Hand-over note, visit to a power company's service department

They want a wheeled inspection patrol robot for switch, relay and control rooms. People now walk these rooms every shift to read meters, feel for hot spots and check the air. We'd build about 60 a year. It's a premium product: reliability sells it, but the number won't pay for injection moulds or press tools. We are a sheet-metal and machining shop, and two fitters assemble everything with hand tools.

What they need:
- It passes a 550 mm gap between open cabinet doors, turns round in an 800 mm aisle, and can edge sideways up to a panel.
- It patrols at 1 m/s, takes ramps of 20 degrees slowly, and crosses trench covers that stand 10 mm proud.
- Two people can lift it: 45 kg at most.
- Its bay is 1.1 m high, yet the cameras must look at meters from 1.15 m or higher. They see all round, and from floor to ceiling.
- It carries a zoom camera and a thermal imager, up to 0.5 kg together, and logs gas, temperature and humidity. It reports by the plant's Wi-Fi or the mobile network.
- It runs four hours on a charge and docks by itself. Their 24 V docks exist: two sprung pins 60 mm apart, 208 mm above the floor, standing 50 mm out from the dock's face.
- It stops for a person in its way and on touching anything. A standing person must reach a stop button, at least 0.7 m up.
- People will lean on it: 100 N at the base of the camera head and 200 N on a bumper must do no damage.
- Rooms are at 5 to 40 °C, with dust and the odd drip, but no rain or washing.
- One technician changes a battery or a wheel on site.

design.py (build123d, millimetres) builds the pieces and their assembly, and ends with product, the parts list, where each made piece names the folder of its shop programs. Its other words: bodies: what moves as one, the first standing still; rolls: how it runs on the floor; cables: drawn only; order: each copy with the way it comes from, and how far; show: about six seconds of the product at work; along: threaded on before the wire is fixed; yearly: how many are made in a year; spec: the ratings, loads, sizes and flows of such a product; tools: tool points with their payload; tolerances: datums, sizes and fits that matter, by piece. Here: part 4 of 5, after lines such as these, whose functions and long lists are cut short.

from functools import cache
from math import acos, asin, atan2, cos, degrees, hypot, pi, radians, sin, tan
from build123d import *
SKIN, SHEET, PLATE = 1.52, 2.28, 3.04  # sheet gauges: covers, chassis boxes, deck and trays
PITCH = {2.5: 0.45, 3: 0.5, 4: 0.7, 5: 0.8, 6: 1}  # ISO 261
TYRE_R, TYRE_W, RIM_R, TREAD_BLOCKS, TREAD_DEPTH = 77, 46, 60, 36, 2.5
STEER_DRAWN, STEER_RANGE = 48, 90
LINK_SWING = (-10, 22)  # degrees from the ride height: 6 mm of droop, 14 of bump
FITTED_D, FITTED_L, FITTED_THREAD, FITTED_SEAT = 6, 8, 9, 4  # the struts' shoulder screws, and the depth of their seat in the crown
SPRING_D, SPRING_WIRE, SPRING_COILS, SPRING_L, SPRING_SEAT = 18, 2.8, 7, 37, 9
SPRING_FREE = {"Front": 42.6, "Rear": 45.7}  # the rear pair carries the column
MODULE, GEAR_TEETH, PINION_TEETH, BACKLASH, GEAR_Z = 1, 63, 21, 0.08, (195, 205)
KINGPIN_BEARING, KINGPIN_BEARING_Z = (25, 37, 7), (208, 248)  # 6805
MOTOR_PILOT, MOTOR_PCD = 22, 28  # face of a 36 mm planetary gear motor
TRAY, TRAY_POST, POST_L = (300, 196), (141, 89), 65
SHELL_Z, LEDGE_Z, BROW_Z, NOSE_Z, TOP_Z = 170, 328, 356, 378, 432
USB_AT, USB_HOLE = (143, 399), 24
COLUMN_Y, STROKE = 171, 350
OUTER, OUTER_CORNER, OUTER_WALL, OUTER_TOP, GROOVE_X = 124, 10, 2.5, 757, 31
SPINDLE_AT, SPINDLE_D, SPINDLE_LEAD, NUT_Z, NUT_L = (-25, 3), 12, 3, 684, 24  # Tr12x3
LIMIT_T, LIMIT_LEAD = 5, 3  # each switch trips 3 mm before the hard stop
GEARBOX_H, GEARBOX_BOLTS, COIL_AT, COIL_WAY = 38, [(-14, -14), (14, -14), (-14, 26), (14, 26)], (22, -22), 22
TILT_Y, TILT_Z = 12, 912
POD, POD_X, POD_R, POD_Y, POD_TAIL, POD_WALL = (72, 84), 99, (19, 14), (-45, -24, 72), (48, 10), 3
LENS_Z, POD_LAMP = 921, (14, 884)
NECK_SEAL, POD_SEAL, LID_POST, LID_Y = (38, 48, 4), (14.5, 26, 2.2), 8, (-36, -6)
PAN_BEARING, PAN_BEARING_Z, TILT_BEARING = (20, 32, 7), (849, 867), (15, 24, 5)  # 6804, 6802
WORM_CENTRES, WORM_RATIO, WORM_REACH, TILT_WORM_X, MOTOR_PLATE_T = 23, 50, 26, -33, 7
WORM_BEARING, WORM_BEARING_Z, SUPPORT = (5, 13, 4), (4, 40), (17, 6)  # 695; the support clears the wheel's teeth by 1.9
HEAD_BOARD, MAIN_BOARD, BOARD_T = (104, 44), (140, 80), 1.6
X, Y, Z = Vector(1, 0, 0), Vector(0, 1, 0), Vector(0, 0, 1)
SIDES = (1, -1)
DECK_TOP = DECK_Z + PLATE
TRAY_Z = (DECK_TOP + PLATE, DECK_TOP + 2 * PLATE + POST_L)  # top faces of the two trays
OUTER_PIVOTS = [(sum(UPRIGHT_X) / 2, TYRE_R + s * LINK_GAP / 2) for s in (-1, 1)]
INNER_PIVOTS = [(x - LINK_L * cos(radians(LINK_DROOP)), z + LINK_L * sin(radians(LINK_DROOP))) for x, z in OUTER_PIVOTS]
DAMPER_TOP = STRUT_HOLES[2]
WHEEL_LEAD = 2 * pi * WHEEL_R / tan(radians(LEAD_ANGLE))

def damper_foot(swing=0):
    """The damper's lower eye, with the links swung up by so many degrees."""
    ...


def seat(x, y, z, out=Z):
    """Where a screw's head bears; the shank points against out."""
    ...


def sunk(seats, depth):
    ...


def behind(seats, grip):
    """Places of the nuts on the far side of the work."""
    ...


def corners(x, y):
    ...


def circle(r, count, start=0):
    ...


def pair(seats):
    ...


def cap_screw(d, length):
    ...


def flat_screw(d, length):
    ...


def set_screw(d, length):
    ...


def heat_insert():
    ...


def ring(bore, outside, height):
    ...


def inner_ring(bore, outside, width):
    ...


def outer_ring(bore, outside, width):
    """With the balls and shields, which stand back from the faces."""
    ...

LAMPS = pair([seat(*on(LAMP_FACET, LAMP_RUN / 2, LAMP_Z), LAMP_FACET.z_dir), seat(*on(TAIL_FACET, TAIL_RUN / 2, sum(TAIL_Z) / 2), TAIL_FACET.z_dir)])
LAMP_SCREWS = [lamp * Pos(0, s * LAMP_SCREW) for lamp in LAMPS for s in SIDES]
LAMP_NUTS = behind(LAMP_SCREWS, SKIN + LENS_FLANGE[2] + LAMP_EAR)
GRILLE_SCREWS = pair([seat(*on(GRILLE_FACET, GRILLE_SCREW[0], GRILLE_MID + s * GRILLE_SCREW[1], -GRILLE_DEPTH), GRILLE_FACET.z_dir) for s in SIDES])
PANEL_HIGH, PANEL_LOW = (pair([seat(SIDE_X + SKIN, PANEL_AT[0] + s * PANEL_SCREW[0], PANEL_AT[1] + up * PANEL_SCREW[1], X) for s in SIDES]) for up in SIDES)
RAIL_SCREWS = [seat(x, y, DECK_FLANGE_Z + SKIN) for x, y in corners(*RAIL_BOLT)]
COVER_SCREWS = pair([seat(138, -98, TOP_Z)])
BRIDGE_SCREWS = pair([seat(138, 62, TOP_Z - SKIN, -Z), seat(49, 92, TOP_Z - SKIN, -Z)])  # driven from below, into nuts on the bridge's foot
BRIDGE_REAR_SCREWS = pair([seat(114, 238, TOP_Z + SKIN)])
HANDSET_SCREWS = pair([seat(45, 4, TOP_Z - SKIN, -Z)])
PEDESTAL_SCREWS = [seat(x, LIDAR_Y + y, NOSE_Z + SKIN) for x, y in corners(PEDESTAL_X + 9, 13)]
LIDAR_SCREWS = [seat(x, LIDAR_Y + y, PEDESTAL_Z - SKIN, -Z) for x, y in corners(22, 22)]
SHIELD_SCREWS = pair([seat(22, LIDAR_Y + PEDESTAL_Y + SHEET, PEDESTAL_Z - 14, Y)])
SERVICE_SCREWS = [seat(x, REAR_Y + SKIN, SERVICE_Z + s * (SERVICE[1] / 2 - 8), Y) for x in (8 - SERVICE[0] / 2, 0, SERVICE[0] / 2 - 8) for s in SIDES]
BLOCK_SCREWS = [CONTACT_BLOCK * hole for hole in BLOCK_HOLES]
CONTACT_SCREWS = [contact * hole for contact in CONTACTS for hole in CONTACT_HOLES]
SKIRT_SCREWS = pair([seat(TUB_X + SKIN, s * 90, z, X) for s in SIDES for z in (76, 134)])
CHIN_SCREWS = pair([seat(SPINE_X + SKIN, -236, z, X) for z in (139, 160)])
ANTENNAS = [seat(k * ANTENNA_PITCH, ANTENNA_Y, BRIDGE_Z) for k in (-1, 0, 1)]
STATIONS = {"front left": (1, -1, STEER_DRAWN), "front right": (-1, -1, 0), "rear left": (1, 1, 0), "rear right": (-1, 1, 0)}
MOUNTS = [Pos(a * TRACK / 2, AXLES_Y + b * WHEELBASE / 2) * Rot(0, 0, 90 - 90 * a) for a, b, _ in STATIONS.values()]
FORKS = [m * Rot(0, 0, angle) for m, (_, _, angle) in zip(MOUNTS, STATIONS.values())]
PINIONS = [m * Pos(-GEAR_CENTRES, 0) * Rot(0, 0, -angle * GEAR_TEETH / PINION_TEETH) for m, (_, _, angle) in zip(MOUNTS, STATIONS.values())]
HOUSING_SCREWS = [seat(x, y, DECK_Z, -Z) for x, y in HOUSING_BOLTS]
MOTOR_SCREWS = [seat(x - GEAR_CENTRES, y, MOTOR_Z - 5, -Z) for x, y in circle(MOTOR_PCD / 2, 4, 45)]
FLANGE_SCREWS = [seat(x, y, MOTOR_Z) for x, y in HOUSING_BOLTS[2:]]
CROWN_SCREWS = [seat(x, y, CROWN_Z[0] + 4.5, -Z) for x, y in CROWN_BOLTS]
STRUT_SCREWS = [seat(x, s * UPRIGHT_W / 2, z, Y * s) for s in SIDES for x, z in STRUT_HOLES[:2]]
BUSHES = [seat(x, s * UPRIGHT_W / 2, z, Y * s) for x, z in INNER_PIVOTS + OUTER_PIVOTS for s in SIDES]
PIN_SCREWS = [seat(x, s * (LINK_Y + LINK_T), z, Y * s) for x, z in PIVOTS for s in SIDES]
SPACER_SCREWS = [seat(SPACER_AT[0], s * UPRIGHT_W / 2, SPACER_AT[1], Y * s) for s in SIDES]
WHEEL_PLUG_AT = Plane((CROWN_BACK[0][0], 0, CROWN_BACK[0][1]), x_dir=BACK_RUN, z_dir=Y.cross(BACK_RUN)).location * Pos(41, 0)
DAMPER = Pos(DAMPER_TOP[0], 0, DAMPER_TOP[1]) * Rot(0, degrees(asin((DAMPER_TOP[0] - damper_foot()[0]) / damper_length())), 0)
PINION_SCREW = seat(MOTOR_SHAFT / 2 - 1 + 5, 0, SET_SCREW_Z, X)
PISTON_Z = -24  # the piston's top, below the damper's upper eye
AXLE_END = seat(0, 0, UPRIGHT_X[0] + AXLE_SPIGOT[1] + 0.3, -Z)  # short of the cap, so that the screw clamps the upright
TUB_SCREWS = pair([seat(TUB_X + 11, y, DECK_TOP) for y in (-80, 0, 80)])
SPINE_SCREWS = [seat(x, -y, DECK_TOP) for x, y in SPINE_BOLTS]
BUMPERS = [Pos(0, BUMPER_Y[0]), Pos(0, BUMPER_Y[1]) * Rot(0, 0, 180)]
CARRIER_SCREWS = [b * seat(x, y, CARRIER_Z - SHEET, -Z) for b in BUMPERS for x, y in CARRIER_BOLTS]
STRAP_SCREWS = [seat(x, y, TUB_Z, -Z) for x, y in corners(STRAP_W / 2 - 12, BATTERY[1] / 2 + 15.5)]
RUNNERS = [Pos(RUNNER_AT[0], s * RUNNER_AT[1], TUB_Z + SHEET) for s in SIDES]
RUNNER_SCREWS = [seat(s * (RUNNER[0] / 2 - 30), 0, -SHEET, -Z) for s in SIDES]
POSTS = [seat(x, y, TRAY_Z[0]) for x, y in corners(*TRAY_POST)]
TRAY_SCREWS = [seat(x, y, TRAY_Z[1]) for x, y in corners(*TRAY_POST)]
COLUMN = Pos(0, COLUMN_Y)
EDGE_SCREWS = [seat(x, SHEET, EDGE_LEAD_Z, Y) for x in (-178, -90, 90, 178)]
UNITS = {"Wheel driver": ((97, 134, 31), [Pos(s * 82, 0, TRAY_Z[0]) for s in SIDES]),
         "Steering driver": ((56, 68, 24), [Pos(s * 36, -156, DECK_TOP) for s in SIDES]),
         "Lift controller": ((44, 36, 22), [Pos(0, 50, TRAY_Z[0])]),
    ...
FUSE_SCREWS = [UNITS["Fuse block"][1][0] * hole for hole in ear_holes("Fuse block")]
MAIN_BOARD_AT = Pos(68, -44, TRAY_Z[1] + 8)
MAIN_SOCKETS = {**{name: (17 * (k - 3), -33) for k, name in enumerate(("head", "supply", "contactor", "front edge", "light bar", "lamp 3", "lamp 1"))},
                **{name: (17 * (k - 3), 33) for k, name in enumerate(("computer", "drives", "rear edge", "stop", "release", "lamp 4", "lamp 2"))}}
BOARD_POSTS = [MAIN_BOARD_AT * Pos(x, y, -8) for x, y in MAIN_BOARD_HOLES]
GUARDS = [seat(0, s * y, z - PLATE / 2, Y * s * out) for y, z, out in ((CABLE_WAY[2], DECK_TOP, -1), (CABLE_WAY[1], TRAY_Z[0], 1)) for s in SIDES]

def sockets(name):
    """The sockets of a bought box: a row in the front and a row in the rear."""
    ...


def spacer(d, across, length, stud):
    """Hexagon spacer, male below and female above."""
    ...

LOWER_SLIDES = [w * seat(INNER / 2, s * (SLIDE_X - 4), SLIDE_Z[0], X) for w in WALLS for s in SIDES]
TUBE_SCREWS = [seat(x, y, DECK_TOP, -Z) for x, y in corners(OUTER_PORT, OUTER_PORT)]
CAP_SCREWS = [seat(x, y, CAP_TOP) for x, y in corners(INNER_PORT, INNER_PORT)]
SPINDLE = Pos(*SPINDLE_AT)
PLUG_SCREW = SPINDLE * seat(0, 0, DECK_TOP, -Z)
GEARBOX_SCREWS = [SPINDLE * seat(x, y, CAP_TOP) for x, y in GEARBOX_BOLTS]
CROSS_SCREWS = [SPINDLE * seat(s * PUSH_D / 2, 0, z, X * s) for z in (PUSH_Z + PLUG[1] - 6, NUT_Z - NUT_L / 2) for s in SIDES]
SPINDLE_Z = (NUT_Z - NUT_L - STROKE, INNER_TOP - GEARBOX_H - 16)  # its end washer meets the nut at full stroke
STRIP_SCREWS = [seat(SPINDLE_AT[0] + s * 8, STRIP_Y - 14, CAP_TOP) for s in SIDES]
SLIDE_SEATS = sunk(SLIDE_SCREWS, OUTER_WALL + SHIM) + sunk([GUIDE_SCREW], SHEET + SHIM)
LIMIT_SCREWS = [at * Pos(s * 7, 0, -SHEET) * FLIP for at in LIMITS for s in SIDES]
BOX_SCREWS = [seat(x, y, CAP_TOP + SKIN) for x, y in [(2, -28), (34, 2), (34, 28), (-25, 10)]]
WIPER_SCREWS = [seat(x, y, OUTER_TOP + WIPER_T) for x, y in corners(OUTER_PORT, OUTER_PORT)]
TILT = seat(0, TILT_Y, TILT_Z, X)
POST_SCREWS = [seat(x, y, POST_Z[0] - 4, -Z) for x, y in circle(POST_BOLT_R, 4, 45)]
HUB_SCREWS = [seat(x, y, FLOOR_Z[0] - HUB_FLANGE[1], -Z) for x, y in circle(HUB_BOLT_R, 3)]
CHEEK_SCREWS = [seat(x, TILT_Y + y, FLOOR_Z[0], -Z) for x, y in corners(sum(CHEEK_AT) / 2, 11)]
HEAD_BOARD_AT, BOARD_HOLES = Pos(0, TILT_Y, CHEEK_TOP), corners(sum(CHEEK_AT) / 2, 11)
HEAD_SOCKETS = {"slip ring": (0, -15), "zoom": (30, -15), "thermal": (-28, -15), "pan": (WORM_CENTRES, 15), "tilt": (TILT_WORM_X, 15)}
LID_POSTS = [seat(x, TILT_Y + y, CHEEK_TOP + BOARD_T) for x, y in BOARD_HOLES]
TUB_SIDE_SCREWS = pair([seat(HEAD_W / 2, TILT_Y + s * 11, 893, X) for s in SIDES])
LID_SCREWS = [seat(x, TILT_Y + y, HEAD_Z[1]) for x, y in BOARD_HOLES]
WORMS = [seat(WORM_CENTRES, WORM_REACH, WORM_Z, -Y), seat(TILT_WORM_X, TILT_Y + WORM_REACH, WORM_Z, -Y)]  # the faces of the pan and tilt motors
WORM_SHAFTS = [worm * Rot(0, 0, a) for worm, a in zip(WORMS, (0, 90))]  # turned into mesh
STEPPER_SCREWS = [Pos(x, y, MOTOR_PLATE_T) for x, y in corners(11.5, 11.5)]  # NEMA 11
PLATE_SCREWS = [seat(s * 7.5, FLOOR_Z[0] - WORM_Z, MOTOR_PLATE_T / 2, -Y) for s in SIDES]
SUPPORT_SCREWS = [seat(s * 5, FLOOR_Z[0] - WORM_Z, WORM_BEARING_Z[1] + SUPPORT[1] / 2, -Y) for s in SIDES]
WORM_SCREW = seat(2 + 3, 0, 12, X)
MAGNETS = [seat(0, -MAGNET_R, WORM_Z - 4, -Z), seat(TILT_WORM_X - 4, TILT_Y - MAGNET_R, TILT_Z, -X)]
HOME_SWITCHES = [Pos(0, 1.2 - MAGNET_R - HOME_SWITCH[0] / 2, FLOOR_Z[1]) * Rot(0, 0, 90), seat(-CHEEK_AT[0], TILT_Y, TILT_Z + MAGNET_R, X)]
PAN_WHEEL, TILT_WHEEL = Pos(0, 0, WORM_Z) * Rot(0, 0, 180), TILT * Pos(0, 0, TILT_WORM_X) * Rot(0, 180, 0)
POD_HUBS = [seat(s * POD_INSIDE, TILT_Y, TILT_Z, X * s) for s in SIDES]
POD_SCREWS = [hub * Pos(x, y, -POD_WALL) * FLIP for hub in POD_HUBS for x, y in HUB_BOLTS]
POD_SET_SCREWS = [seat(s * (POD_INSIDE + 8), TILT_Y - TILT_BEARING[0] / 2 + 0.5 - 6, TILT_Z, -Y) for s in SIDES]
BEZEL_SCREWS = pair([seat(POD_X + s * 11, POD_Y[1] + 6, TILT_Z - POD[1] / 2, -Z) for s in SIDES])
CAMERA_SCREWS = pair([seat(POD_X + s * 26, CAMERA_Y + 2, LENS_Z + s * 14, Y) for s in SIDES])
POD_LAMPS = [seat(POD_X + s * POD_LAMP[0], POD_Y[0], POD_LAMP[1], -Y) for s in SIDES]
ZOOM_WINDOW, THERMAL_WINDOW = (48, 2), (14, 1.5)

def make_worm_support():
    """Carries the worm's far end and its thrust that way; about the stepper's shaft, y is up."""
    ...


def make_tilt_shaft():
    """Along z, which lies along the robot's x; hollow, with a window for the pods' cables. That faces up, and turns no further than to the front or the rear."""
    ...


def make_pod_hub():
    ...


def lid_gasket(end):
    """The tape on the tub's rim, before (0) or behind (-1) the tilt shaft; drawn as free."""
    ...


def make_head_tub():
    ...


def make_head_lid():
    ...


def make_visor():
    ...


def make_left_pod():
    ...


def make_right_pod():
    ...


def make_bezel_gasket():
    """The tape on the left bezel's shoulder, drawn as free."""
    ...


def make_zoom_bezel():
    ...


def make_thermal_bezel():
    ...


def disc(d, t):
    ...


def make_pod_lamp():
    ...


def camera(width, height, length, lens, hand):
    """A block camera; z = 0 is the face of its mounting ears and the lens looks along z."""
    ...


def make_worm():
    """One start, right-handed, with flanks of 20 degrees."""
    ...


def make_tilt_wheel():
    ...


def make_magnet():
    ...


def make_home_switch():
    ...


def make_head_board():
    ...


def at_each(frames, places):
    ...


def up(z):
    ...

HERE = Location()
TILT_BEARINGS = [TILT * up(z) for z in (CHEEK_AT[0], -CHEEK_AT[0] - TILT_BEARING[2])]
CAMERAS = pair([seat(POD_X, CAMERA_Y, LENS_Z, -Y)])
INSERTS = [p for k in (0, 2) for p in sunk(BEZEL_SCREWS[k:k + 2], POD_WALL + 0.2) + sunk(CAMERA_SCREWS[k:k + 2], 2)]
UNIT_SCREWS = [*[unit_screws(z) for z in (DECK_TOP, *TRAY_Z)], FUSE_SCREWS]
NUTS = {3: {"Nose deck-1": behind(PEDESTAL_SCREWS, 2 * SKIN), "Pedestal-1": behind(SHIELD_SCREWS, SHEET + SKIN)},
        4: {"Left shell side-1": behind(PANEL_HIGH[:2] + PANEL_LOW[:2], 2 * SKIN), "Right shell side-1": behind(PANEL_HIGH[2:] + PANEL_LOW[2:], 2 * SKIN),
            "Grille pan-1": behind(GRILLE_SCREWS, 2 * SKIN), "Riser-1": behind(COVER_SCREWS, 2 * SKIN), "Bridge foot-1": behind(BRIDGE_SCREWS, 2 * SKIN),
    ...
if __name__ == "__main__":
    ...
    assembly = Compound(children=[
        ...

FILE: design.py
        *[COLUMN * p * cap_screw(2.5, 10) for p in at_each(WORMS, STEPPER_SCREWS)],  # Stepper screw
        *[COLUMN * w * make_worm() for w in WORM_SHAFTS],  # Worm
        *[COLUMN * w * make_worm_support() for w in WORMS],  # Worm support
        *[COLUMN * w * up(z) * inner_ring(*WORM_BEARING) for w in WORMS for z in WORM_BEARING_Z],  # Worm inner ring
        *[COLUMN * w * up(z) * outer_ring(*WORM_BEARING) for w in WORMS for z in WORM_BEARING_Z],  # Worm outer ring
        *[COLUMN * p * make_magnet() for p in MAGNETS],  # Magnet
        *[COLUMN * p * make_home_switch() for p in HOME_SWITCHES],  # Home switch
        *[COLUMN * w * WORM_SCREW * set_screw(3, 3) for w in WORM_SHAFTS],  # Worm screw
        COLUMN * TILT * make_tilt_shaft(),  # Tilt shaft-1
        COLUMN * TILT_WHEEL * make_tilt_wheel(),  # Tilt wheel-1
        *[COLUMN * p * inner_ring(*TILT_BEARING) for p in TILT_BEARINGS],  # Tilt inner ring
        *[COLUMN * p * outer_ring(*TILT_BEARING) for p in TILT_BEARINGS],  # Tilt outer ring
        COLUMN * HEAD_BOARD_AT * make_head_board(),  # Head board-1
        *[COLUMN * p * spacer(3, 5, LID_POST, 5) for p in LID_POSTS],  # Lid post
        COLUMN * make_head_tub(),  # Head tub-1
        COLUMN * make_head_lid(),  # Head lid-1
        COLUMN * lid_gasket(0),  # Front lid gasket-1
        COLUMN * lid_gasket(-1),  # Rear lid gasket-1
        COLUMN * make_visor(),  # Visor-1
        *[COLUMN * p * flat_screw(3, 16) for p in TUB_SIDE_SCREWS],  # Housing side screw
        *[COLUMN * p * flat_screw(3, 16) for p in LID_SCREWS],  # Lid screw

        *[COLUMN * p * ring(*POD_SEAL) for p in pair([seat(POD_X - POD[0] / 2, TILT_Y, TILT_Z, -X)])],  # Pod seal
        COLUMN * make_left_pod(),  # Left pod-1
        COLUMN * make_right_pod(),  # Right pod-1
        *[COLUMN * p * make_pod_hub() for p in POD_HUBS],  # Pod hub
        *[COLUMN * p * flat_screw(3, 8) for p in POD_SCREWS],  # Pod screw
        *[COLUMN * p * flat_screw(3, 8) for p in BEZEL_SCREWS],  # Bezel screw
        *[COLUMN * p * set_screw(4, 6) for p in POD_SET_SCREWS],  # Pod set screw
        COLUMN * make_zoom_bezel(),  # Zoom bezel-1
        COLUMN * make_thermal_bezel(),  # Thermal bezel-1
        *[COLUMN * Pos((s - 1) * POD_X, 0) * make_bezel_gasket() for s in SIDES],  # Bezel gasket
        *[COLUMN * p * heat_insert() for p in INSERTS],  # Insert
        COLUMN * CAMERAS[0] * camera(34, 40, 72, 32, 1),  # Zoom camera-1
        COLUMN * CAMERAS[1] * camera(34, 36, 52, 18, -1),  # Thermal camera-1
        *[COLUMN * p * cap_screw(3, 6) for p in CAMERA_SCREWS],  # Camera screw
        COLUMN * seat(POD_X, POD_Y[0] + 0.5, LENS_Z, -Y) * disc(*ZOOM_WINDOW),  # Zoom window-1
        COLUMN * seat(-POD_X, POD_Y[0] + 1.5, LENS_Z, -Y) * disc(*THERMAL_WINDOW),  # Thermal window-1
        *[COLUMN * p * make_pod_lamp() for p in POD_LAMPS],  # Pod lamp
    ])


# ================================================================ product
WHITE, BLUE, BLACK, GREY, ANODISED = "#f2f2ee paint", "#1473c4 paint", "#1c1c1e paint", "#8c8c8e paint", "#18181a anodised"
AL_SHEET, AL_BAR, AL_PROFILE = "aluminium 5052-H32", "aluminium 6061-T6", "aluminium 6063-T6"


def made(material, finish, *names, **more):
    return {name: {"folder": name.lower().replace(" ", "_"), "material": material, "finish": finish, **more} for name in names}


def bought(what, finish, grams, material=None, **more):
    return {"bought": what, "finish": finish, "grams": grams, **({"material": material} if material else {}), **more}


def thread(seats, d, depth, start=0, pitch=None, male=False):
    return [{"male": male, "d": d, "pitch": pitch or PITCH[d], "from": tuple((s * up(-start)).position), "to": tuple((s * up(-start - depth)).position)} for s in seats]


HUB_MOTOR = "6 inch hub servo motor 24 V 200 W, 6.5 N m at 7 A (10 peak), with encoder, 6 N m power-off brake and solid tyre"  # 108 x 32 stator, 11 kPa in the air gap
STEERING_MOTOR = "36 mm planetary gear motor 24 V 25 W, 2 N m (4 peak), 60 rpm, with multi-turn absolute encoder"
LIFT_MOTOR = "worm gear motor 24 V 60 W, 0.6 N m, 400 rpm, with thrust bearing and Hall counter"
STEPPER = "stepper motor NEMA 11 x 31, 0.07 N m, windings of 5.6 ohm and 0.67 A for a 12 V chopper"
LEAD_SCREW = "lead screw Tr12x3, ends machined to order, with bronze collar nut"
SHOCK = "oil damper with bump rubber, 69 mm between eyes"
LIDAR = "single-plane lidar 60 x 60 x 83, 270 degrees, 12 V 3 W, Ethernet"
SLIP_RING = "capsule slip ring 12.4 mm, 18 ways of 2 A, with Ethernet"
# Screws are of class 10.9. Those in forks, steering, lift and head, all set screws and the slotted nuts take medium threadlocker.
STANDARD = {
    "ISO7380 M3x6": ["Edge screw", "Board screw", "Shield screw"], "ISO7380 M3x10": ["Lamp screw"], "ISO4032 M3": ["Lamp nut", "Contact nut"], "ISO7380 M4x6": ["Bridge screw"], "ISO7380 M4x10": ["Runner screw"],
    "ISO7380 M4x8": ["Cover screw", "Cross screw", "Tray screw", "Box screw"], "ISO7380 M4x12": ["Pin screw", "Strap screw", "Post screw"],
    "ISO7380 M4x16": ["Block screw"], "ISO7380 M5x8": ["Carrier screw"], "ISO7380 M5x10": ["Deck screw", "Shell screw", "Wiper screw"], "ISO7380 M5x12": ["Housing screw", "Spacer screw"],
    "ISO4762 M2.5x10": ["Stepper screw"], "ISO4762 M3x6": ["Unit screw", "Pedestal screw", "Lidar screw", "Handset screw", "Limit screw", "Camera screw"], "ISO4762 M3x10": ["Motor screw"],
    "ISO4762 M4x6": ["Panel screw"], "ISO4762 M4x8": ["Skirt screw", "Grille screw", "Chin screw"], "ISO4762 M4x12": ["Base screw"], "ISO4762 M4x30": ["Crown screw"], "ISO4762 M5x12": ["Stop screw", "Arm screw"], "ISO4762 M5x16": ["Foot screw", "Flange screw"],
    "ISO10642 M3x8": ["Slide screw", "Pod screw", "Bezel screw", "Hub screw", "Contact stud"], "ISO10642 M3x10": ["Contact screw", "Plate screw"], "ISO10642 M3x12": ["Cheek screw"],
    "ISO10642 M3x16": ["Housing side screw", "Lid screw"], "ISO10642 M4x16": ["Gearbox screw"], "ISO10642 M5x16": ["Tube screw", "Cap screw"], "ISO10642 M6x20": ["Axle screw"],
    "ISO4026 M3x3": ["Worm screw"], "ISO4026 M4x4": ["Wheel screw"], "ISO4026 M4x5": ["Pinion screw"], "ISO4026 M4x6": ["Pod set screw"],
    "ISO7089 M4": ["Grille washer", "Cross washer"], "INSERT M3x4": ["Insert", "Slide insert"], "MAGNET 3x2": ["Magnet"],
    **{f"CLINCH M{d}": [f"Clinch nut M{d}"] for d in NUTS},
    **{f"BEARING {size}": [f"{axis} inner ring", f"{axis} outer ring"] for size, axis in ((6805, "Kingpin"), (6804, "Pan"), (6802, "Tilt"), (695, "Worm"))}}
STANDARD_FINISH = {"INSERT": "brass", "MAGNET": "nickel", "BEARING": "steel"}

PIECES = {
    **made(AL_SHEET, WHITE, "Shell front", "Apron", "Left shell side", "Right shell side", "Shell rail", "Ledge", "Left cheek", "Right cheek", "Nose deck", "Riser", "Rear wall", "Tail shelf", "Grille pan",
           "Grille shelf", "Chin", "Top cover", "Service panel", "Pedestal", "Sun shield", "Antenna bridge", "Bridge foot", "Junction tray", "Junction hood"),
    **made(AL_SHEET, BLUE, "Grille", "Side panel", "Left sill", "Right sill"),
    **made(AL_SHEET, BLACK, "Deck", "Tub", "Spine"),
    **made(AL_SHEET, "aluminium", "Battery strap", "Driver tray", "Computer tray", "Switch strip"),
    **made("structural steel S355", BLACK, "Bumper carrier"),
    **made("structural steel S355", "#77706a zinc", "Strut"),
    **made("structural steel S355", "#2c2c2e zinc", "Link"),
    **made("steel C45", "blackened steel", "Steering gear", "Steering pinion", "Worm"),
    **made("phosphor bronze", "bronze", "Pan wheel", "Tilt wheel"),
    **made("stainless steel 303", "stainless steel", "Link pin", "Strut spacer", "Axle cap"),
    **made("aluminium 7075-T6", "aluminium", "Kingpin", "Pan post", "Tilt shaft"),
    **made(AL_BAR, ANODISED, "Steering housing", "Motor flange", "Crown", "Upright", "Column foot", "Column cap"),
    **made(AL_BAR, "aluminium", "Push tube", "Tube plug", "Kingpin sleeve", "Pan sleeve", "Pan hub", "Yoke floor", "Yoke cheek", "Motor plate", "Worm support", "Pod hub"),
    **made(AL_BAR, GREY, "Head base"),
    **made(AL_PROFILE, "#d9d7cd anodised aluminium", "Outer tube", "Inner tube"),
    **made("acetal (POM)", "white plastic", "Upper slide", "Lower slide", "Column wiper"),
    **made("acetal (POM)", "black plastic", "Contact block", "Battery runner"),
    **made("acrylic", "#dcdce6 plastic", "Lamp lens"),
    **made("copper", "nickel", "Charging contact"),
    **made("spring steel", "#b3202c paint", "Front spring", "Rear spring"),
    **made("PA12", GREY, "Head tub", "Head lid", "Left pod", "Right pod"),
    **made("PA12", "#202124 paint", "Zoom bezel", "Thermal bezel", "Visor"),
    **made("FR4", "green", "Control board", "Head board"),
    **{name: {"bought": what, "finish": STANDARD_FINISH.get(what.split()[0], "zinc steel")} for what, names in STANDARD.items() for name in names},
    "Hub stator": bought(HUB_MOTOR, "steel", 1250, threads=thread([AXLE_END], 6, 20)),
    "Hub rotor": bought(HUB_MOTOR, BLACK, 650),
    "Tyre": bought(HUB_MOTOR, "#4a4746 rubber", 350, "rubber"),
    "Steering motor": bought(STEERING_MOTOR, "steel", 345, threads=thread([seat(x, y, 0, -Z) for x, y in circle(MOTOR_PCD / 2, 4, 45)], 3, 7)),
    "Steering motor shaft": bought(STEERING_MOTOR, "steel", 16),
    "Kingpin nut": bought("lock nut KM5 M25x1.5", "steel", 25, threads=thread([up(7)], 25, 7, pitch=1.5)),
    "Kingpin seal": bought("V-ring seal for a 46 mm shaft, 5 mm fitted, NBR", "black rubber", 3, "rubber NBR"),
    "Kingpin grommet": bought("slit cable bush for a 16 mm bore and a 6 mm cable", "black rubber", 2, "rubber"),
    "Gear dowel": bought("hardened dowel pin ISO 8734, 4 m6 x 12", "steel", 1.2),
    "Strut screw": bought("low-head precision shoulder screw 6 x 8, M5", "stainless steel", 4.5, threads=thread([HERE], 5, FITTED_THREAD, FITTED_L, male=True)),
    "Wheel plug": bought("sealed round motor plug pair, 9 ways (3 x 15 A, encoder, brake), in an adhesive holder", "black plastic", 7),
    "Upper dowel": bought("hardened dowel pin ISO 8734, 5 m6 x 28", "steel", 4.3),
    "Lower dowel": bought("hardened dowel pin ISO 8734, 5 m6 x 50", "steel", 7.7),
    "Spindle pin": bought("slotted spring pin ISO 8752, 3 x 18", "blackened steel", 0.6),
    "Bush": bought("flanged polymer plain bush 8 x 10 x 5", "dark grey plastic", 0.3, "PA6"),  # sold oversize for an H7 bore, drawn as fitted
    "Damper": bought(SHOCK, ANODISED, 14),
    "Damper rod": bought(SHOCK, "steel", 8),
    "Bump rubber": bought(SHOCK, "black rubber", 0.4, "rubber"),
    "Spring cup": bought("slotted steel spring cup 18 mm for the damper", "blackened steel", 3.6),
    "Safety edge": bought("safety switching edge 21 x 10 x 376 on its rail, normally closed, 24 V", "#232426 plastic", 85, threads=thread(EDGE_SCREWS, 3, 4.5, SHEET)),
    "Battery": bought("lithium-ion battery 24 V 20 Ah with protection circuit and thermistor", "#2a4f9a plastic", 3100),
    "Battery buffer": bought("self-adhesive soft rubber buffer 20 x 42", "black rubber", 14, "rubber"),
    "Tray post": bought("hexagon spacer M4 x 65, male-female", "aluminium", 7, threads=thread([up(POST_L)], 4, 10) + thread([HERE], 4, 9, male=True)),
    **dict.fromkeys(("Board post", "Lid post"), bought("hexagon spacer M3 x 8, male-female", "brass", 1.3, threads=thread([up(8)], 3, 6) + thread([HERE], 3, 5, male=True))),
    "Edge guard": bought("edge guard channel for 3 mm sheet, 54 long", "black rubber", 0.8, "rubber"),
    "Wheel driver": bought("two-channel hub servo driver 24 V 15 A, 30 A peak, with enable input, brake outputs and brake release input, CAN", BLACK, 380),
    "Steering driver": bought("two-channel DC servo driver 24 V 5 A, with enable input, CAN", BLACK, 110),
    "Lift controller": bought("lift motor controller 24 V 8 A with enable, limit, Hall and handset inputs, CAN", "black plastic", 50),
    "Contactor": bought("DC contactor 60 A with a linked auxiliary contact 3 A, coil 24 V 2 W", "black plastic", 130),
    "Fuse block": bought("blade fuse block, two buses of five ways and a negative bus, with a 40 A main fuse and a blocking diode in each of the two charging ways", "black plastic", 170),
    "Gas module": bought("gas (H2S, CO), temperature and humidity module with sampling fan, 12 V 2 W, RS-485", "black plastic", 180),
    "Computer": bought("fanless computer 12 V 30 W with inertial sensor, CAN and Ethernet", "dark grey paint", 850),
    "Router": bought("4G and Wi-Fi router with Ethernet switch, RS-485 server and loop-through terminal, 12 V 5 W", BLACK, 160),
    "Converter": bought("DC-DC converter 24 V to 12 V 8 A", "aluminium", 110),
    "Light bar": bought("LED light bar 24 V 5 W", "white plastic", 35),
    "Cable tie": bought("cable tie 3.4 mm", "white plastic", 0.5, "PA6"),
    "Lamp module": bought("LED lamp module 24 V 1 W", "white plastic", 20),
    "Stop button": bought("emergency stop button 22 mm, normally closed, 24 V 3 A", "red plastic", 45, threads=thread([HERE], 22, 14, pitch=1, male=True)),
    "Release switch": bought("rotary selector switch 22 mm, one NO and one NC contact, 24 V 6 A", "black plastic", 40, threads=thread([HERE], 22, 14, pitch=1, male=True)),
    "Main switch": bought("battery main switch with 22 mm neck and two M6 studs, 24 V 50 A", "black plastic", 85, threads=thread([up(8)], 22, 8 + SKIN, pitch=1, male=True)),
    "Contact lug": bought("angled ring lug M3 for 1.5 mm2", "tin", 0.6, "copper"),
    "Switch nut": bought("panel nut M22x1", "black plastic", 2, threads=thread([up(4)], 22, 4, pitch=1)),
    "Charge socket": bought("charging socket GX16, 2 pins, 7 A", "nickel", 12, threads=thread([HERE], 16, 12, pitch=1, male=True)),
    "Charge socket nut": bought("panel nut M16x1", "nickel", 2, threads=thread([up(3)], 16, 3, pitch=1)),
    "USB socket": bought("round panel socket, USB A and C", "black plastic", 20, threads=thread([HERE], USB_HOLE - 0.2, 20, pitch=1, male=True)),
    "USB nut": bought("panel nut for the USB socket", "black plastic", 2, threads=thread([up(5)], USB_HOLE - 0.2, 5, pitch=1)),
    **{f"{where} grommet": bought(f"grommet for a {hole} mm hole in {t} mm", "black rubber", grams, "rubber")
       for where, hole, t, grams in [("Lidar", 16, 1.5, 0.8), ("Lead", 22, 1.5, 1.2), ("Spine", 10, 2.3, 0.5), ("Deck", 10, 3, 0.5), ("Tub", 36, 2.3, 2), ("Foot", 22, 6.4, 1.4), ("Cap", 22, 8, 1.6)]},
    "Lidar": bought(LIDAR, "#e4e0cb paint", 190, threads=thread([seat(x, y, 0, -Z) for x, y in corners(22, 22)], 3, 6)),
    "Lidar hood": bought(LIDAR, "#0c0c0e plastic", 40),
    "Antenna socket": bought("SMA bulkhead socket", "brass", 4, threads=thread([up(10)], 6.35, 10, pitch=0.706, male=True)),
    "Antenna nut": bought("SMA nut 1/4-36", "brass", 0.5, threads=thread([up(2.5)], 6.35, 2.5, pitch=0.706)),
    "Antenna": bought("Wi-Fi whip antenna 197 mm, SMA", "black plastic", 22, threads=thread([up(6)], 6.35, 6, pitch=0.706)),
    "Short antenna": bought("4G whip antenna 159 mm, SMA", "black plastic", 16, threads=thread([up(6)], 6.35, 6, pitch=0.706)),
    "Handset": bought("lift handset with six keys, 5 V", "#141416 plastic", 70, threads=thread([up(-TOP_Z) * s for s in HANDSET_SCREWS], 3, 6, SKIN)),
    "Lift motor": bought(LIFT_MOTOR, "steel", 420, threads=thread([Pos(x, y) for x, y in GEARBOX_BOLTS], 4, 10)),
    "Lift motor hub": bought(LIFT_MOTOR, "steel", 60),
    "Lead screw": bought(LEAD_SCREW, "steel", 290, threads=thread([seat(0, 0, SPINDLE_Z[0], -Z)], 5, 12)),
    "Lead nut": bought(LEAD_SCREW, "bronze", 55, threads=thread([SPINDLE.inverse() * s for s in CROSS_SCREWS[2:]], 4, 4.9, 3.3)),
    "Stop washer": bought("washer 5.3 x 18 x 2", "zinc steel", 3.6),
    "Limit switch": bought("inductive limit switch 24 V, 4 mm on any metal, with NO and NC outputs", "black plastic", 5, threads=thread([seat(s * 7, 0, 0, -Z) for s in SIDES], 3, LIMIT_T - 0.5)),
    "Upper shim": bought("shim washer 3.2 x 12 x 0.5", "stainless steel", 0.4),
    "Lower shim": bought("shim ring DIN 988, 8 x 14 x 0.5", "stainless steel", 0.4),
    "Lift plug": bought("keyed plug pair, 12 ways, 8 A, in an adhesive holder", "white plastic", 12),  # motor 2, sensors' 24 V, 5 V and 0 V, Hall 2, limits 2, stop button 2
    "Head plug": bought("keyed plug pair, 14 ways of 2 A, for two 12 V feeds, RS-485 and two Ethernet links, in an adhesive holder", "#5b9bd5 plastic", 8),
    "Slip ring": bought(SLIP_RING, "black plastic", 8),
    "Slip ring rotor": bought(SLIP_RING, "black plastic", 3),
    "Neck seal": bought("light lip seal 38 x 48 x 4, NBR", "black rubber", 5, "rubber NBR"),
    "Pod seal": bought("felt dust washer 14.5 x 26 x 2.2", "dark grey felt", 0.3, "felt"),
    "Home switch": bought("self-adhesive Hall home switch 3.3 V, 3 mT, with lead", "black plastic", 1),
    **dict.fromkeys(("Front lid gasket", "Rear lid gasket", "Bezel gasket"), bought("self-adhesive closed-cell EPDM foam tape 3 x 1.5", "black foam", 0.2, "foam")),
    "Pan nut": bought("lock nut KM4 M20x1", "steel", 19, threads=thread([up(6)], 20, 6, pitch=1)),
    "Stepper": bought(STEPPER, "blackened steel", 90, threads=thread(sunk(STEPPER_SCREWS, MOTOR_PLATE_T), 2.5, 4)),
    "Stepper rotor": bought(STEPPER, "steel", 25),
    "Zoom camera": bought("1080p zoom block camera, Ethernet, 12 V 4 W", "#3a3032 paint", 150),
    "Thermal camera": bought("thermal imager 640 x 512, Ethernet, 12 V 2 W", "black paint", 80),
    "Zoom window": bought("coated glass window 48 x 2", "#241618 clear", 9, "glass"),
    "Thermal window": bought("germanium window 14 x 1.5", "#44484f paint", 1.2, "glass"),
    "Pod lamp": bought("LED spot lamp 12 mm, 12 V 1 W", "chrome", 3),
}


def each(name, count, k=0):
    """The names of the k-th set of so many copies."""
    return [f"{name}-{k * count + n + 1}" for n in range(count)]


def ones(*names, k=0):
    return [f"{name}-{k + 1}" for name in names]


def point(frame, x=0, y=0, z=0):
    return (frame * Pos(x, y, z)).position


def heading(frame, x=0, y=0, z=1):
    return Vector([round(v, 5) for v in point(frame, x, y, z) - point(frame)])


def nuts_of(sheet):
    """Name and seat of each self-clinching nut in this sheet."""
    return [(f"Clinch nut M{d}-{n + 1}", place) for d, sheets in NUTS.items()
            for n, (owner, place) in enumerate((owner, place) for owner, seats in sheets.items() for place in seats) if owner == sheet]


GROMMETS = {"Nose deck-1": "Lidar grommet-1", "Bridge foot-1": "Lead grommet-1", "Spine-1": "Spine grommet-1", "Spine-2": "Spine grommet-2", "Deck-1": "Deck grommet-1", "Tub-1": "Tub grommet-1",
            "Column foot-1": "Foot grommet-1", "Column cap-1": "Cap grommet-1"}


def hinge(name, parent, at, axis, limits=None, **more):
    """A joint that is named after the body which it moves."""
    return {"name": name, "type": "hinge", "on": parent, "moves": name, "at": at, "axis": axis, **({"range": limits} if limits else {}), **more}


# ---------------------------------------------------------------- order of assembly
def put(copies, way=None, travel=30):
    return [{"put": [copies] if isinstance(copies, str) else copies, **({} if way is None else {"from": way, "travel": travel})}]


def fit(name, seats, k=0, first=0, travel=30):
    """Screws, nuts or pins on their seats: one step for each direction that they come from."""
    return by_direction([(f"{name}-{first + k * len(seats) + n + 1}", place) for n, place in enumerate(seats)], travel)


def by_direction(seated, travel):
    ways = {}
    for copy, place in seated:
        ways.setdefault(tuple(heading(place)), []).append(copy)
    return [step for way, copies in ways.items() for step in put(copies, way, travel)]


def aside(name, steps, way, travel):
    return [{"group": name, "steps": steps}, *put("@" + name, way, travel)]


def clinched(sheet):
    return put(sheet) + by_direction(nuts_of(sheet), 6)


def bearing(axis, k, way):
    return put(ones(f"{axis} outer ring", f"{axis} inner ring", k=k), way, 40)


def steering_steps(k, name):
    mount = MOUNTS[k]
    return [*aside(f"{name} steering", [
        *put(ones("Steering housing", k=k)), *bearing("Kingpin", 2 * k, -Z), *put(ones("Kingpin sleeve", k=k), Z, 50), *bearing("Kingpin", 2 * k + 1, Z),
        *aside(f"{name} kingpin", put(ones("Kingpin", k=k)) + put(ones("Gear dowel", k=k), Z, 85) + put(ones("Steering gear", k=k), Z, 75), -Z, 85), *put(ones("Kingpin nut", k=k), Z),
        *aside(f"{name} motor", [*put(ones("Motor flange", k=k)), *put(ones("Steering motor", "Steering motor shaft", k=k), Z), *fit("Motor screw", at_each([mount], MOTOR_SCREWS), k),
                                 *put(ones("Steering pinion", k=k), -Z), *fit("Pinion screw", [PINIONS[k] * PINION_SCREW], k)], Z, 80),
        *fit("Flange screw", at_each([mount], FLANGE_SCREWS), k, travel=120)], Z, 45),
        *fit("Housing screw", at_each([mount], HOUSING_SCREWS), k), *put(ones("Kingpin seal", k=k), -Z), *put(ones("Kingpin grommet", k=k), Z, 70)]


def spring_of(k):
    return f"{list(SPRING_FREE)[k // 2]} spring-{k % 2 + 1}"


def fork_steps(k, name):
    """The harness is laid in the crown's open groove before the crown is screwed up; the wheel comes with its upright and plugs in on the crown's back."""
    fork, damper = FORKS[k], FORKS[k] * DAMPER
    across, bushes = heading(fork, 0, 1, 0), at_each([fork], BUSHES)
    struts = [step for n, s in enumerate(SIDES) for step in aside(f"{name} strut {n + 1}", put(ones("Strut", k=2 * k + n)) + put(each("Bush", 8, k)[n:4:2], across * s), across * s, 30)]
    links = [step for n, s in enumerate(SIDES) for step in put(each("Link", 4, k)[n::2], across * s)]
    pins, screws, out = each("Link pin", 4, k), list(zip(each("Pin screw", 8, k), at_each([fork], PIN_SCREWS))), heading(fork, 1, 0, 0)
    return [*aside(f"{name} fork", [
        *put(ones("Crown", k=k)), *put(ones("Wheel plug", k=k), heading(fork * WHEEL_PLUG_AT)),
        *aside(f"{name} damper", put(ones("Damper", "Damper rod", "Bump rubber", k=k)) + put(spring_of(k), -heading(damper), 70) + [{"put": ones("Spring cup", k=k), "path": [heading(damper) * 1.2, heading(damper, 0, -1, 0) * 30]}],
               -heading(damper), 30),
        *put(ones("Upper dowel", k=k), across, 40), *struts, *fit("Strut screw", at_each([fork], STRUT_SCREWS), k),
        *put(ones("Strut spacer", k=k), heading(fork, -1, 0, 0)), *fit("Spacer screw", at_each([fork], SPACER_SCREWS), k), *put(pins[::2] + ones("Lower dowel", k=k), across, 55),
        *links, *by_direction([screw for n, screw in enumerate(screws) if n % 4 < 2], 30)], -Z, 130),
        *fit("Crown screw", at_each([fork], CROWN_SCREWS), k, travel=130),
        {"group": f"{name} hub", "steps": [*put(ones("Upright", k=k)), *fit("Bush", bushes[4:], first=8 * k + 4), *put(pins[1::2], across, 50), *put(ones("Hub stator", "Hub rotor", "Tyre", k=k), out),
                                           *put(ones("Axle cap", k=k), -out), *put(ones("Axle screw", k=k), -out)]},
        {"put": [f"@{name} hub"], "path": [out * 18, Z * -170]}, *by_direction([screw for n, screw in enumerate(screws) if n % 4 >= 2], 30)]


def slide_steps(n):
    out = heading(SLIDE_SEATS[n])
    return put(ones("Upper shim", k=n), -out, 12) + aside(f"slide {n + 1}", put(ones("Upper slide", k=n)) + put(ones("Slide insert", k=n), out, 8), -out, 12) + put(ones("Slide screw", k=n), out)


def unit_steps(level):
    z = (DECK_TOP, *TRAY_Z)[level]
    boxes = [f"{name}-{n + 1}" for name, (_, places) in UNITS.items() for n, place in enumerate(places) if abs(place.position.Z - z) < 0.01]
    return put(boxes, Z, 130) + fit("Unit screw", UNIT_SCREWS[level], first=sum(map(len, UNIT_SCREWS[:level])), travel=130)


def pod_steps(k, pod, front):
    out = X * SIDES[k]
    glass = put(ones("Bezel gasket", k=k), Y) + put(ones(f"{front} window"), -Y) + (put(each("Pod lamp", 2), -Y) if front == "Zoom" else [])
    return [*put(ones("Pod seal", k=k), out), *aside(pod, put(ones(pod)) + [{"put": ones("Pod hub", k=k), "path": [out * 2, Y * -65]}] + fit("Pod screw", POD_SCREWS[3 * k:3 * k + 3], k), out, 30),
            *fit("Pod set screw", POD_SET_SCREWS[k:k + 1], k, travel=80),
            *aside(f"{front} front", put(ones(f"{front} bezel")) + fit("Insert", INSERTS[4 * k:4 * k + 4], k) + glass + put(ones(f"{front} camera"), Y) + fit("Camera screw", CAMERA_SCREWS[2 * k:2 * k + 2], k, travel=80), -Y, 110),
            *fit("Bezel screw", BEZEL_SCREWS[2 * k:2 * k + 2], k)]


CHASSIS_STEPS = [
    *clinched("Deck-1"), *put("Deck grommet-1", Z), *fit("Edge guard", GUARDS[:2], travel=8), *[step for k, name in enumerate(STATIONS) for step in steering_steps(k, name)],
    *aside("tub", clinched("Tub-1") + put("Tub grommet-1", Y) + put(each("Battery runner", 2), Z, 130) + fit("Runner screw", at_each(RUNNERS, RUNNER_SCREWS))
           + aside("strap", clinched("Battery strap-1"), Z, 130) + fit("Strap screw", STRAP_SCREWS), -Z, 40),
    *aside("front spine", clinched("Spine-1") + put("Spine grommet-1", -Z), -Z, 140), *fit("Deck screw", TUB_SCREWS + SPINE_SCREWS, travel=130),
    *put("Chin-1", -Y, 70), *fit("Chin screw", CHIN_SCREWS),
    *unit_steps(0), *aside("driver tray", put("Driver tray-1") + fit("Edge guard", GUARDS[2:], first=2), Z, 130), *fit("Tray post", POSTS, travel=130), *unit_steps(1),
    *aside("computer tray", put("Computer tray-1") + put("Fuse block-1", -X) + fit("Unit screw", FUSE_SCREWS, first=sum(map(len, UNIT_SCREWS[:3])), travel=40), Z, 90),
    *fit("Tray screw", TRAY_SCREWS, travel=60), *unit_steps(2),
    *fit("Board post", BOARD_POSTS, travel=60), *put("Control board-1", Z, 60), *fit("Board screw", BOARD_POSTS, travel=60), *aside("rear spine", clinched("Spine-2") + put("Spine grommet-2", -Z), -Z, 140)]
COLUMN_STEPS = [
    *put("Inner tube-1"), *fit("Lower shim", LOWER_SLIDES), *fit("Lower slide", LOWER_SLIDES),
    *aside("outer tube", put("Outer tube-1") + [step for n in range(8) for step in slide_steps(n)] + put("Column wiper-1", Z) + fit("Wiper screw", WIPER_SCREWS), Z, 580),
    *aside("lift drive", [
        *put(ones("Lead screw", "Lead nut")), *put("Stop washer-1", -Z), *put("Stop screw-1", -Z), *put("Push tube-1", -Z, 400), *put("Tube plug-1", -Z),
        *fit("Cross washer", CROSS_SCREWS[2:]), *fit("Cross screw", CROSS_SCREWS),
        *put(ones("Lift motor", "Lift motor hub"), Z), *put("Spindle pin-1", -X), *put("Column cap-1", Z), *put("Cap grommet-1", Z),
        *aside("limits", clinched("Switch strip-1") + put(each("Limit switch", 2), Y) + fit("Limit screw", LIMIT_SCREWS) + slide_steps(8), -Y, 50), *fit("Gearbox screw", GEARBOX_SCREWS + STRIP_SCREWS)], Z, 580),
    *fit("Cap screw", CAP_SCREWS), *put("Column foot-1", -Z), *put("Foot grommet-1", -Z), *fit("Tube screw", [*TUBE_SCREWS, PLUG_SCREW])]
RUNNING_STEPS = [
    *[step for k, end in enumerate(("front", "rear")) for step in aside(f"{end} bumper", clinched(f"Bumper carrier-{k + 1}") + put(ones("Safety edge", k=k), heading(BUMPERS[k], 0, -1, 0))
                                                                        + fit("Edge screw", at_each([BUMPERS[k]], EDGE_SCREWS), k), heading(BUMPERS[k], 0, -1, 0), 110)],
    *fit("Carrier screw", CARRIER_SCREWS, travel=70), *[step for k, name in enumerate(STATIONS) for step in fork_steps(k, name)]]
SHELL_STEPS = [
    *put("Shell front-1"), *put("Apron-1", -Y), *put(each("Grille shelf", 2), Y, 90), *aside("grille pan", clinched("Grille pan-1"), Y, 90), *put(each("Ledge", 2), Z),
    *aside("left side", clinched("Left shell side-1") + put("Shell rail-1", -X), X, 40), *aside("right side", clinched("Right shell side-1") + put("Shell rail-2", X), -X, 40),
    *put(ones("Left cheek", "Right cheek"), Z, 60),
    *aside("nose deck", clinched("Nose deck-1"), Z, 30), *aside("riser", clinched("Riser-1"), Z, 30), *aside("rear wall", clinched("Rear wall-1"), Y, 40), *put(each("Tail shelf", 4), Y),
    *fit("Lamp lens", behind(LAMPS, 0), travel=10), *fit("Lamp module", behind(LAMPS, 0), travel=10), *fit("Lamp screw", LAMP_SCREWS), *fit("Lamp nut", LAMP_NUTS, travel=10),
    *put("Grille-1", -Y), *fit("Grille washer", GRILLE_SCREWS), *fit("Grille screw", GRILLE_SCREWS), *put("Light bar-1", Y), {"put": each("Cable tie", 2), "in_place": "tied"},
    *put("USB socket-1", -Y, 40), *put("USB nut-1", Y), *put("Lidar grommet-1", Z), *put("Contact block-1", Y), *fit("Block screw", BLOCK_SCREWS),
    *[step for k in (0, 1) for step in aside(f"contact {k + 1}", put(ones("Charging contact", k=k)) + put(ones("Contact stud", k=k), Y) + put(ones("Contact lug", k=k), -Y) + put(ones("Contact nut", k=k), -Y), Y, 30)],
    *fit("Contact screw", CONTACT_SCREWS),
    *aside("lidar", clinched("Pedestal-1") + put(ones("Lidar", "Lidar hood"), Z) + fit("Lidar screw", LIDAR_SCREWS, travel=70) + put("Sun shield-1", Y, 110) + fit("Shield screw", SHIELD_SCREWS), Z, 60),
    *fit("Pedestal screw", PEDESTAL_SCREWS, travel=160)]
COVER_STEPS = [
    *fit("Shell screw", RAIL_SCREWS, travel=230), *put("Side panel-1", X), *put("Side panel-2", -X), *fit("Panel screw", PANEL_HIGH + PANEL_LOW),
    *put("Battery-1", X, 350), *aside("battery door", put("Left sill-1") + put(each("Battery buffer", 2), -X), X, 70), *put("Right sill-1", -X, 70),
    *fit("Skirt screw", SKIRT_SCREWS, travel=80),
    *aside("top cover", [
        *put("Top cover-1"),
        *aside("bridge", put("Antenna bridge-1") + fit("Antenna socket", behind(ANTENNAS, 0)) + fit("Antenna nut", ANTENNAS) + aside("bridge foot", clinched("Bridge foot-1"), -Z, 30) + put("Lead grommet-1", -Z), Z, 30),
        *fit("Bridge screw", BRIDGE_SCREWS), *put("Handset-1", -Y, 60), *fit("Handset screw", HANDSET_SCREWS, travel=60)], Z, 400),
    *aside("service panel", put("Service panel-1") + put("Main switch-1", -Y, 50) + put("Switch nut-1", Y) + put(ones("Release switch", "Charge socket"), Y, 50)
           + put(["Switch nut-2", "Charge socket nut-1"], -Y, 50), Y, 70),
    *fit("Cover screw", COVER_SCREWS + BRIDGE_REAR_SCREWS + SERVICE_SCREWS, travel=350), *put(each("Antenna", 2) + ones("Short antenna"), Z),
    *aside("junction box", clinched("Junction hood-1") + put("Junction tray-1", -Z, 55), Z, 30), *fit("Box screw", BOX_SCREWS, travel=60),
    *put("Stop button-1", Y, 50), {"put": ["Switch nut-3"], "path": [Y * -45, Z * 55]},
    {"put": ones("Lift plug", "Head plug"), "path": [Z * 4, Y * 20, Z * 55]}]

HEAD_STEPS = [
    *put("Yoke floor-1"),
    *[step for k, (axis, worm) in enumerate(zip(("pan", "tilt"), WORMS)) for step in aside(f"{axis} motor", [
        *put(ones("Motor plate", k=k)), *put(ones("Stepper", "Stepper rotor", k=k), Y), *fit("Stepper screw", at_each([worm], STEPPER_SCREWS), k),
        *bearing("Worm", 2 * k, -Y), *put(ones("Worm", k=k), -Y), *fit("Worm screw", [WORM_SHAFTS[k] * WORM_SCREW], k),
        *aside(f"{axis} support", put(ones("Worm support", k=k)) + bearing("Worm", 2 * k + 1, Y), -Y, 20)], Z, 40)],
    *fit("Plate screw", at_each(WORMS, PLATE_SCREWS + SUPPORT_SCREWS)),
    *aside("pan hub", put("Pan hub-1") + bearing("Pan", 0, -Z) + put("Pan sleeve-1", Z) + bearing("Pan", 1, Z), -Z, 30), *fit("Hub screw", HUB_SCREWS, travel=40), *put("Home switch-1", Z, 40),
    *aside("pan post", put("Pan post-1") + put(ones("Slip ring", "Slip ring rotor"), -Z, 40), -Z, 60),
    {"group": "pan wheel", "steps": put("Pan wheel-1") + put("Magnet-1", -Z)}, {"put": ["@pan wheel"], "from": Z, "travel": 40, "lead": WHEEL_LEAD, "at": point(COLUMN * PAN_WHEEL)},
    *put("Pan nut-1", Z), *put("Wheel screw-1", -Y),
    *aside("tilt", [*put("Tilt shaft-1"), *put("Tilt wheel-1", -X, 70), *put("Wheel screw-2", Z), *put("Magnet-2", -X, 50),
                    *[step for k, s in enumerate(SIDES) for step in aside(f"cheek {k + 1}", put(ones("Yoke cheek", k=k)) + bearing("Tilt", k, X * -s) + k * put("Home switch-2", X), X * s, 45)]], Z, 40),
    *fit("Cheek screw", CHEEK_SCREWS, travel=45), *put("Head board-1", Z), *fit("Lid post", LID_POSTS),
    *aside("head tub", put("Head tub-1") + put("Visor-1", -Y, 40) + put(ones("Front lid gasket", "Rear lid gasket"), Z, 50), -Z, 100),
    *fit("Housing side screw", TUB_SIDE_SCREWS, travel=35), *pod_steps(0, "Left pod", "Zoom"), *pod_steps(1, "Right pod", "Thermal"),
    *put("Head lid-1", Z, 50), *fit("Lid screw", LID_SCREWS),
    *aside("head base", put("Head base-1") + put("Neck seal-1", Z), -Z, 30), *fit("Post screw", POST_SCREWS)]


# ---------------------------------------------------------------- bodies, joints and drives
def corner(k, name):
    """One wheel's share of the product: steering, parallel links with their coil-over, and hub motor."""
    fork, damper, drawn = FORKS[k], FORKS[k] * DAMPER, STATIONS[name][2]
    steer, pinion, lower, upper, upright, cylinder, rod, wheel = (f"{name} {part}" for part in ("steer", "pinion", "lower link", "upper link", "upright", "damper", "rod", "wheel"))
    pin, across = lambda at: point(fork, at[0], 0, at[1]), heading(fork, 0, -1, 0)
    bushes, links = each("Bush", 8, k), each("Link", 4, k)
    link = lambda n: each("Link", 2, 2 * k + n) + each("Link pin", 2, 2 * k + n) + each("Pin screw", 4, 2 * k + n)
    return {
        "bodies": {steer: ones("Kingpin", "Kingpin sleeve", "Kingpin nut", "Kingpin seal", "Kingpin grommet", "Steering gear", "Gear dowel", "Crown", "Wheel plug", "Upper dowel", "Strut spacer", k=k)
                   + [spring_of(k)] + each("Kingpin inner ring", 2, k) + each("Crown screw", 4, k) + each("Strut", 2, k)
                   + each("Strut screw", 4, k) + each("Spacer screw", 2, k) + bushes[:4],
                   pinion: ones("Steering pinion", "Pinion screw", "Steering motor shaft", k=k), lower: link(0) + ones("Lower dowel", k=k), upper: link(1),
                   upright: ones("Upright", "Hub stator", "Axle cap", "Axle screw", k=k) + bushes[4:], cylinder: ones("Damper", k=k), rod: ones("Damper rod", "Bump rubber", "Spring cup", k=k),
                   wheel: ones("Hub rotor", "Tyre", k=k)},
        "joins": [*[[*ones(piece, "Kingpin", k=k), "press"] for piece in ("Gear dowel", "Kingpin seal", "Kingpin grommet")], [*ones("Upper dowel", "Crown", k=k), "press"],
                  *[[*ones("Lower dowel", k=k), plate, "press"] for plate in links[:2]], *[[ring, *ones("Steering housing", k=k), "press"] for ring in each("Kingpin outer ring", 2, k)],
                  *[[bush, seat, "press"] for bush, seat in zip(bushes, 2 * each("Strut", 2, k) + 4 * ones("Upright", k=k))]],
        "joints": [hinge(steer, "frame", point(fork, z=KINGPIN_BEARING_Z[0]), Z, [-STEER_RANGE - drawn, STEER_RANGE - drawn]), hinge(pinion, "frame", point(PINIONS[k], z=GEAR_Z[0]), Z),
                   hinge(lower, steer, pin(INNER_PIVOTS[0]), across, LINK_SWING), hinge(upper, steer, pin(INNER_PIVOTS[1]), across, LINK_SWING),
                   hinge(upright, lower, pin(OUTER_PIVOTS[0]), -across, LINK_SWING),
                   hinge(cylinder, steer, pin(DAMPER_TOP), across), {**hinge(rod, cylinder, point(damper, z=PISTON_Z), heading(damper)), "type": "slide"},
                   hinge(wheel, upright, point(fork, z=TYRE_R), heading(fork, STATIONS[name][0], 0, 0))],
        "loops": [{"between": [upper, upright], "at": pin(OUTER_PIVOTS[1]), "axis": across}, {"between": [rod, lower], "at": pin(damper_foot()), "axis": across}],
        "stops": [{"joint": arm, "at": swing, "between": ones("Damper rod", "Damper", k=k)} for arm in (lower, upper, upright) for swing in LINK_SWING],
        "bends": [ones("Bump rubber", "Damper", k=k)],
        "couples": [{"follows": pinion, "drive": steer, "ratio": -GEAR_TEETH / PINION_TEETH, "between": ones("Steering pinion", "Steering gear", k=k)}],
        "springs": [{"copy": spring_of(k), "from": [cylinder, point(damper, z=-SPRING_SEAT)], "to": [rod, point(damper, z=-SPRING_SEAT - SPRING_L)]}],
        "drives": [{"joint": steer, "by": ones("Steering motor", "Steering motor shaft", k=k), "rated": 5.7, "peak": 11, "speed": 120},
                   {"joint": wheel, "by": ones("Hub stator", "Hub rotor", k=k), "rated": 6.5, "peak": 10, "speed": round(degrees(1200 / TYRE_R)), "brake": True}]}  # 1.2 m/s


CORNERS = [corner(k, name) for k, name in enumerate(STATIONS)]
MAST = {
    "bodies": {
        "lift": ones("Inner tube", "Column cap", "Cap grommet", "Lift motor", "Switch strip", "Junction tray", "Junction hood", "Lift plug", "Head plug", "Head base", "Pan post", "Slip ring", "Neck seal",
                     "Pan sleeve", "Pan wheel", "Pan nut", "Wheel screw", "Magnet") + ones("Upper slide", "Upper shim", "Slide insert", "Slide screw", k=8) + ["Stop button-1", "Switch nut-3"]
        + each("Lower slide", 8) + each("Lower shim", 8) + each("Cap screw", 4) + each("Gearbox screw", 6) + each("Limit switch", 2) + each("Limit screw", 4)
        + each("Box screw", 4) + each("Base screw", 4) + each("Post screw", 4) + each("Pan inner ring", 2) + [nut for nut, _ in nuts_of("Switch strip-1") + nuts_of("Junction hood-1")],
        "spindle": ones("Lift motor hub", "Lead screw", "Spindle pin", "Stop washer", "Stop screw"),
        "pan": ones("Pan hub", "Yoke floor", "Slip ring rotor", "Head board", "Head tub", "Head lid", "Front lid gasket", "Rear lid gasket", "Visor")
        + each("Pan outer ring", 2) + each("Yoke cheek", 2) + each("Hub screw", 3)
        + each("Plate screw", 8) + each("Cheek screw", 4) + each("Motor plate", 2) + each("Stepper", 2) + each("Stepper screw", 8) + each("Tilt outer ring", 2) + each("Lid post", 4)
        + each("Housing side screw", 4) + each("Lid screw", 4) + each("Worm support", 2) + each("Worm outer ring", 4) + each("Home switch", 2),
        **{f"{axis} worm": ones("Stepper rotor", "Worm", "Worm screw", k=k) + each("Worm inner ring", 2, k) for k, axis in enumerate(("pan", "tilt"))},
        "tilt": ones("Tilt shaft", "Tilt wheel", "Left pod", "Right pod", "Zoom bezel", "Thermal bezel", "Zoom camera", "Thermal camera", "Zoom window", "Thermal window") + ones("Wheel screw", "Magnet", k=1)
        + each("Tilt inner ring", 2) + each("Pod seal", 2) + each("Pod hub", 2) + each("Pod screw", 6) + each("Bezel screw", 4) + each("Pod set screw", 2) + each("Insert", 8)
        + each("Camera screw", 4) + each("Pod lamp", 2) + each("Bezel gasket", 2)},
    "joins": [*[[slide, "Inner tube-1", "press"] for slide in each("Lower slide", 8)], ["Spindle pin-1", "Lift motor hub-1", "press"], ["Junction tray-1", "Junction hood-1", "weld"],
              *[[ring, "Pan hub-1", "press"] for ring in each("Pan outer ring", 2)], *[[*ones("Tilt outer ring", "Yoke cheek", k=k), "press"] for k in (0, 1)],
              *[[insert, f"{front} bezel-1", "press"] for k, front in enumerate(("Zoom", "Thermal")) for insert in each("Insert", 4, k)],
              *[[*ones("Slide insert", "Upper slide", k=n), "press"] for n in range(len(SLIDE_SEATS))],
              *[[*ones(a, b), "glue"] for a, b in [("Lift plug", "Junction tray"), ("Head plug", "Junction tray"), ("Slip ring", "Pan post"), ("Visor", "Head tub"),
                                                   ("Zoom window", "Zoom bezel"), ("Thermal window", "Thermal bezel"), ("Pod seal", "Left pod"), ("Magnet", "Pan wheel"), ("Home switch", "Yoke floor")]],
              ["Magnet-2", "Tilt wheel-1", "glue"], ["Home switch-2", "Yoke cheek-2", "glue"], ["Neck seal-1", "Head base-1", "press"],
              *[[f"{end} lid gasket-1", "Head tub-1", "glue"] for end in ("Front", "Rear")], ["Bezel gasket-1", "Zoom bezel-1", "glue"], ["Bezel gasket-2", "Thermal bezel-1", "glue"],
              ["Pod seal-2", "Right pod-1", "glue"], *[[lamp, "Zoom bezel-1", "glue"] for lamp in each("Pod lamp", 2)]],
    "joints": [{**hinge("lift", "frame", point(COLUMN, z=OUTER_TOP), Z, [0, STROKE]), "type": "slide"}, hinge("spindle", "lift", point(COLUMN * SPINDLE, z=SPINDLE_Z[1]), Z),
               hinge("pan", "lift", point(COLUMN, z=PAN_BEARING_Z[0]), Z), hinge("tilt", "pan", point(COLUMN * TILT), -X, [-90, 90]),
               *[hinge(f"{axis} worm", "pan", point(COLUMN * worm), Y) for axis, worm in zip(("pan", "tilt"), WORMS)]],
    "stops": [{"joint": "lift", "at": 0, "between": ones("Inner tube", "Column foot")}, {"joint": "lift", "at": STROKE, "between": ones("Stop washer", "Lead nut")}],
    "couples": [{"follows": "spindle", "drive": "lift", "ratio": 360 / SPINDLE_LEAD, "between": ones("Lead screw", "Lead nut"), "unit": True},
                *[{"follows": f"{axis} worm", "drive": axis, "ratio": WORM_RATIO, "between": [f"Worm-{k + 1}", f"{axis.title()} wheel-1"]} for k, axis in enumerate(("pan", "tilt"))]],
    "drives": [{"joint": "lift", "by": ones("Lift motor", "Lift motor hub"), "rated": 400, "peak": 600, "speed": 20},  # going down, its controller stops at 100 N
               # 0.05 N m at speed and 0.07 at rest, through 50:1 at 44 %
               *[{"joint": axis, "by": ones("Stepper", "Stepper rotor", k=k), "rated": 1.1, "peak": 1.5, "speed": speed} for k, (axis, speed) in enumerate((("pan", 30), ("tilt", 40)))]]}
SEAMS = {"Apron-1": ["Shell front-1", "Grille shelf-1"], "Shell front-1": ["Left shell side-1", "Right shell side-1", "Nose deck-1", "Grille pan-1", *each("Ledge", 2), *each("Grille shelf", 2)],
         "Nose deck-1": ones("Left cheek", "Right cheek", "Left shell side", "Right shell side", "Riser"), "Ledge-1": ["Left cheek-1"], "Ledge-2": ["Right cheek-1"],
         "Rear wall-1": ones("Left shell side", "Right shell side") + each("Tail shelf", 4), "Grille pan-1": each("Grille shelf", 2), "Antenna bridge-1": ["Bridge foot-1"],
         "Left shell side-1": ["Shell rail-1"], "Right shell side-1": ["Shell rail-2"]}
BODY = {"joins": [*[[a, b, "weld"] for a, others in SEAMS.items() for b in others], *[[buffer, "Left sill-1", "glue"] for buffer in each("Battery buffer", 2)],
                  *[[guard, sheet, "clamp"] for guard, sheet in zip(each("Edge guard", 4), 2 * ["Deck-1"] + 2 * ["Driver tray-1"])],
                  # The clinch nuts' serrated shanks are squeezed into the sheet, which flows into their groove
                  *[[nut, sheet, "press"] for sheet in {sheet: 0 for sheets in NUTS.values() for sheet in sheets} for nut, _ in nuts_of(sheet)],
                  *[[grommet, sheet, "snap"] for sheet, grommet in GROMMETS.items()],
                  *[[tie, held, "tie"] for tie in each("Cable tie", 2) for held in ones("Grille", "Light bar")]]}


# ---------------------------------------------------------------- harness
def cable(d, colour, *way, radius=0):
    """A cable along corner points, which are rounded. A name among the points is the body that holds those after it."""
    body, stops = "frame", []
    for item in way:
        if isinstance(item, str):
            body = item
        else:
            stops.append((body, Vector(item)))
    legs = [b - a for (_, a), (_, b) in zip(stops, stops[1:])]
    through = [[*stops[0], legs[0].normalized()]]
    for (body, at), before, after in zip(stops[1:], legs, legs[1:]):
        back = min(max(radius, 3.3 * d) * tan(radians(before.get_angle(after) / 2)), before.length * (0.48 + 0.5 * (before is legs[0])), after.length * (0.48 + 0.5 * (after is legs[-1])))
        through += [[body, at + leg.normalized() * s * back, leg.normalized()] for s, leg in ((-1, before), (1, after))]
    return {"d": d, "finish": colour, "through": through + [[*stops[-1], legs[-1].normalized()]]}


def socket(name, side, k=0, copy=0, lead=20):
    """A lead's first leg, straight out of a box's socket."""
    place = UNITS[name][1][copy] * sockets(name)[side][k]
    return [point(place, z=-4), point(place, z=lead)]


def header(name, height):
    """A lead's last leg, down into its socket on the control board."""
    at = point(MAIN_BOARD_AT, *MAIN_SOCKETS[name], BOARD_T)
    return [(at.X, at.Y, height), at]


def in_head(*points):
    return [point(COLUMN, *p) for p in points]


def head_header(name, y):
    """From y, over the head board's edge and down into its socket."""
    at = point(COLUMN * HEAD_BOARD_AT, *HEAD_SOCKETS[name], BOARD_T)
    return [(at.X, COLUMN_Y + y, at.Z + 12), at + Z * 12, at]


def coiled(d, phase, below, above):
    """A lead that climbs the column as a coil."""
    lower, upper = cable(d, SHEATH, *below), cable(d, SHEATH, "lift", *above)
    count, (low, high) = 4 * COIL_TURNS, COIL_Z
    coil = []
    for n in range(count + 1):
        place = COLUMN * Pos(*COIL_AT, low + (high - low) * n / count) * Rot(0, 0, phase + 90 * n)
        coil.append(["frame" if n < count / 2 else "lift", point(place, COIL_R), heading(place, 0, 2 * pi * COIL_R * COIL_TURNS, high - low).normalized()])
    return {**lower, "through": lower["through"] + coil + upper["through"]}
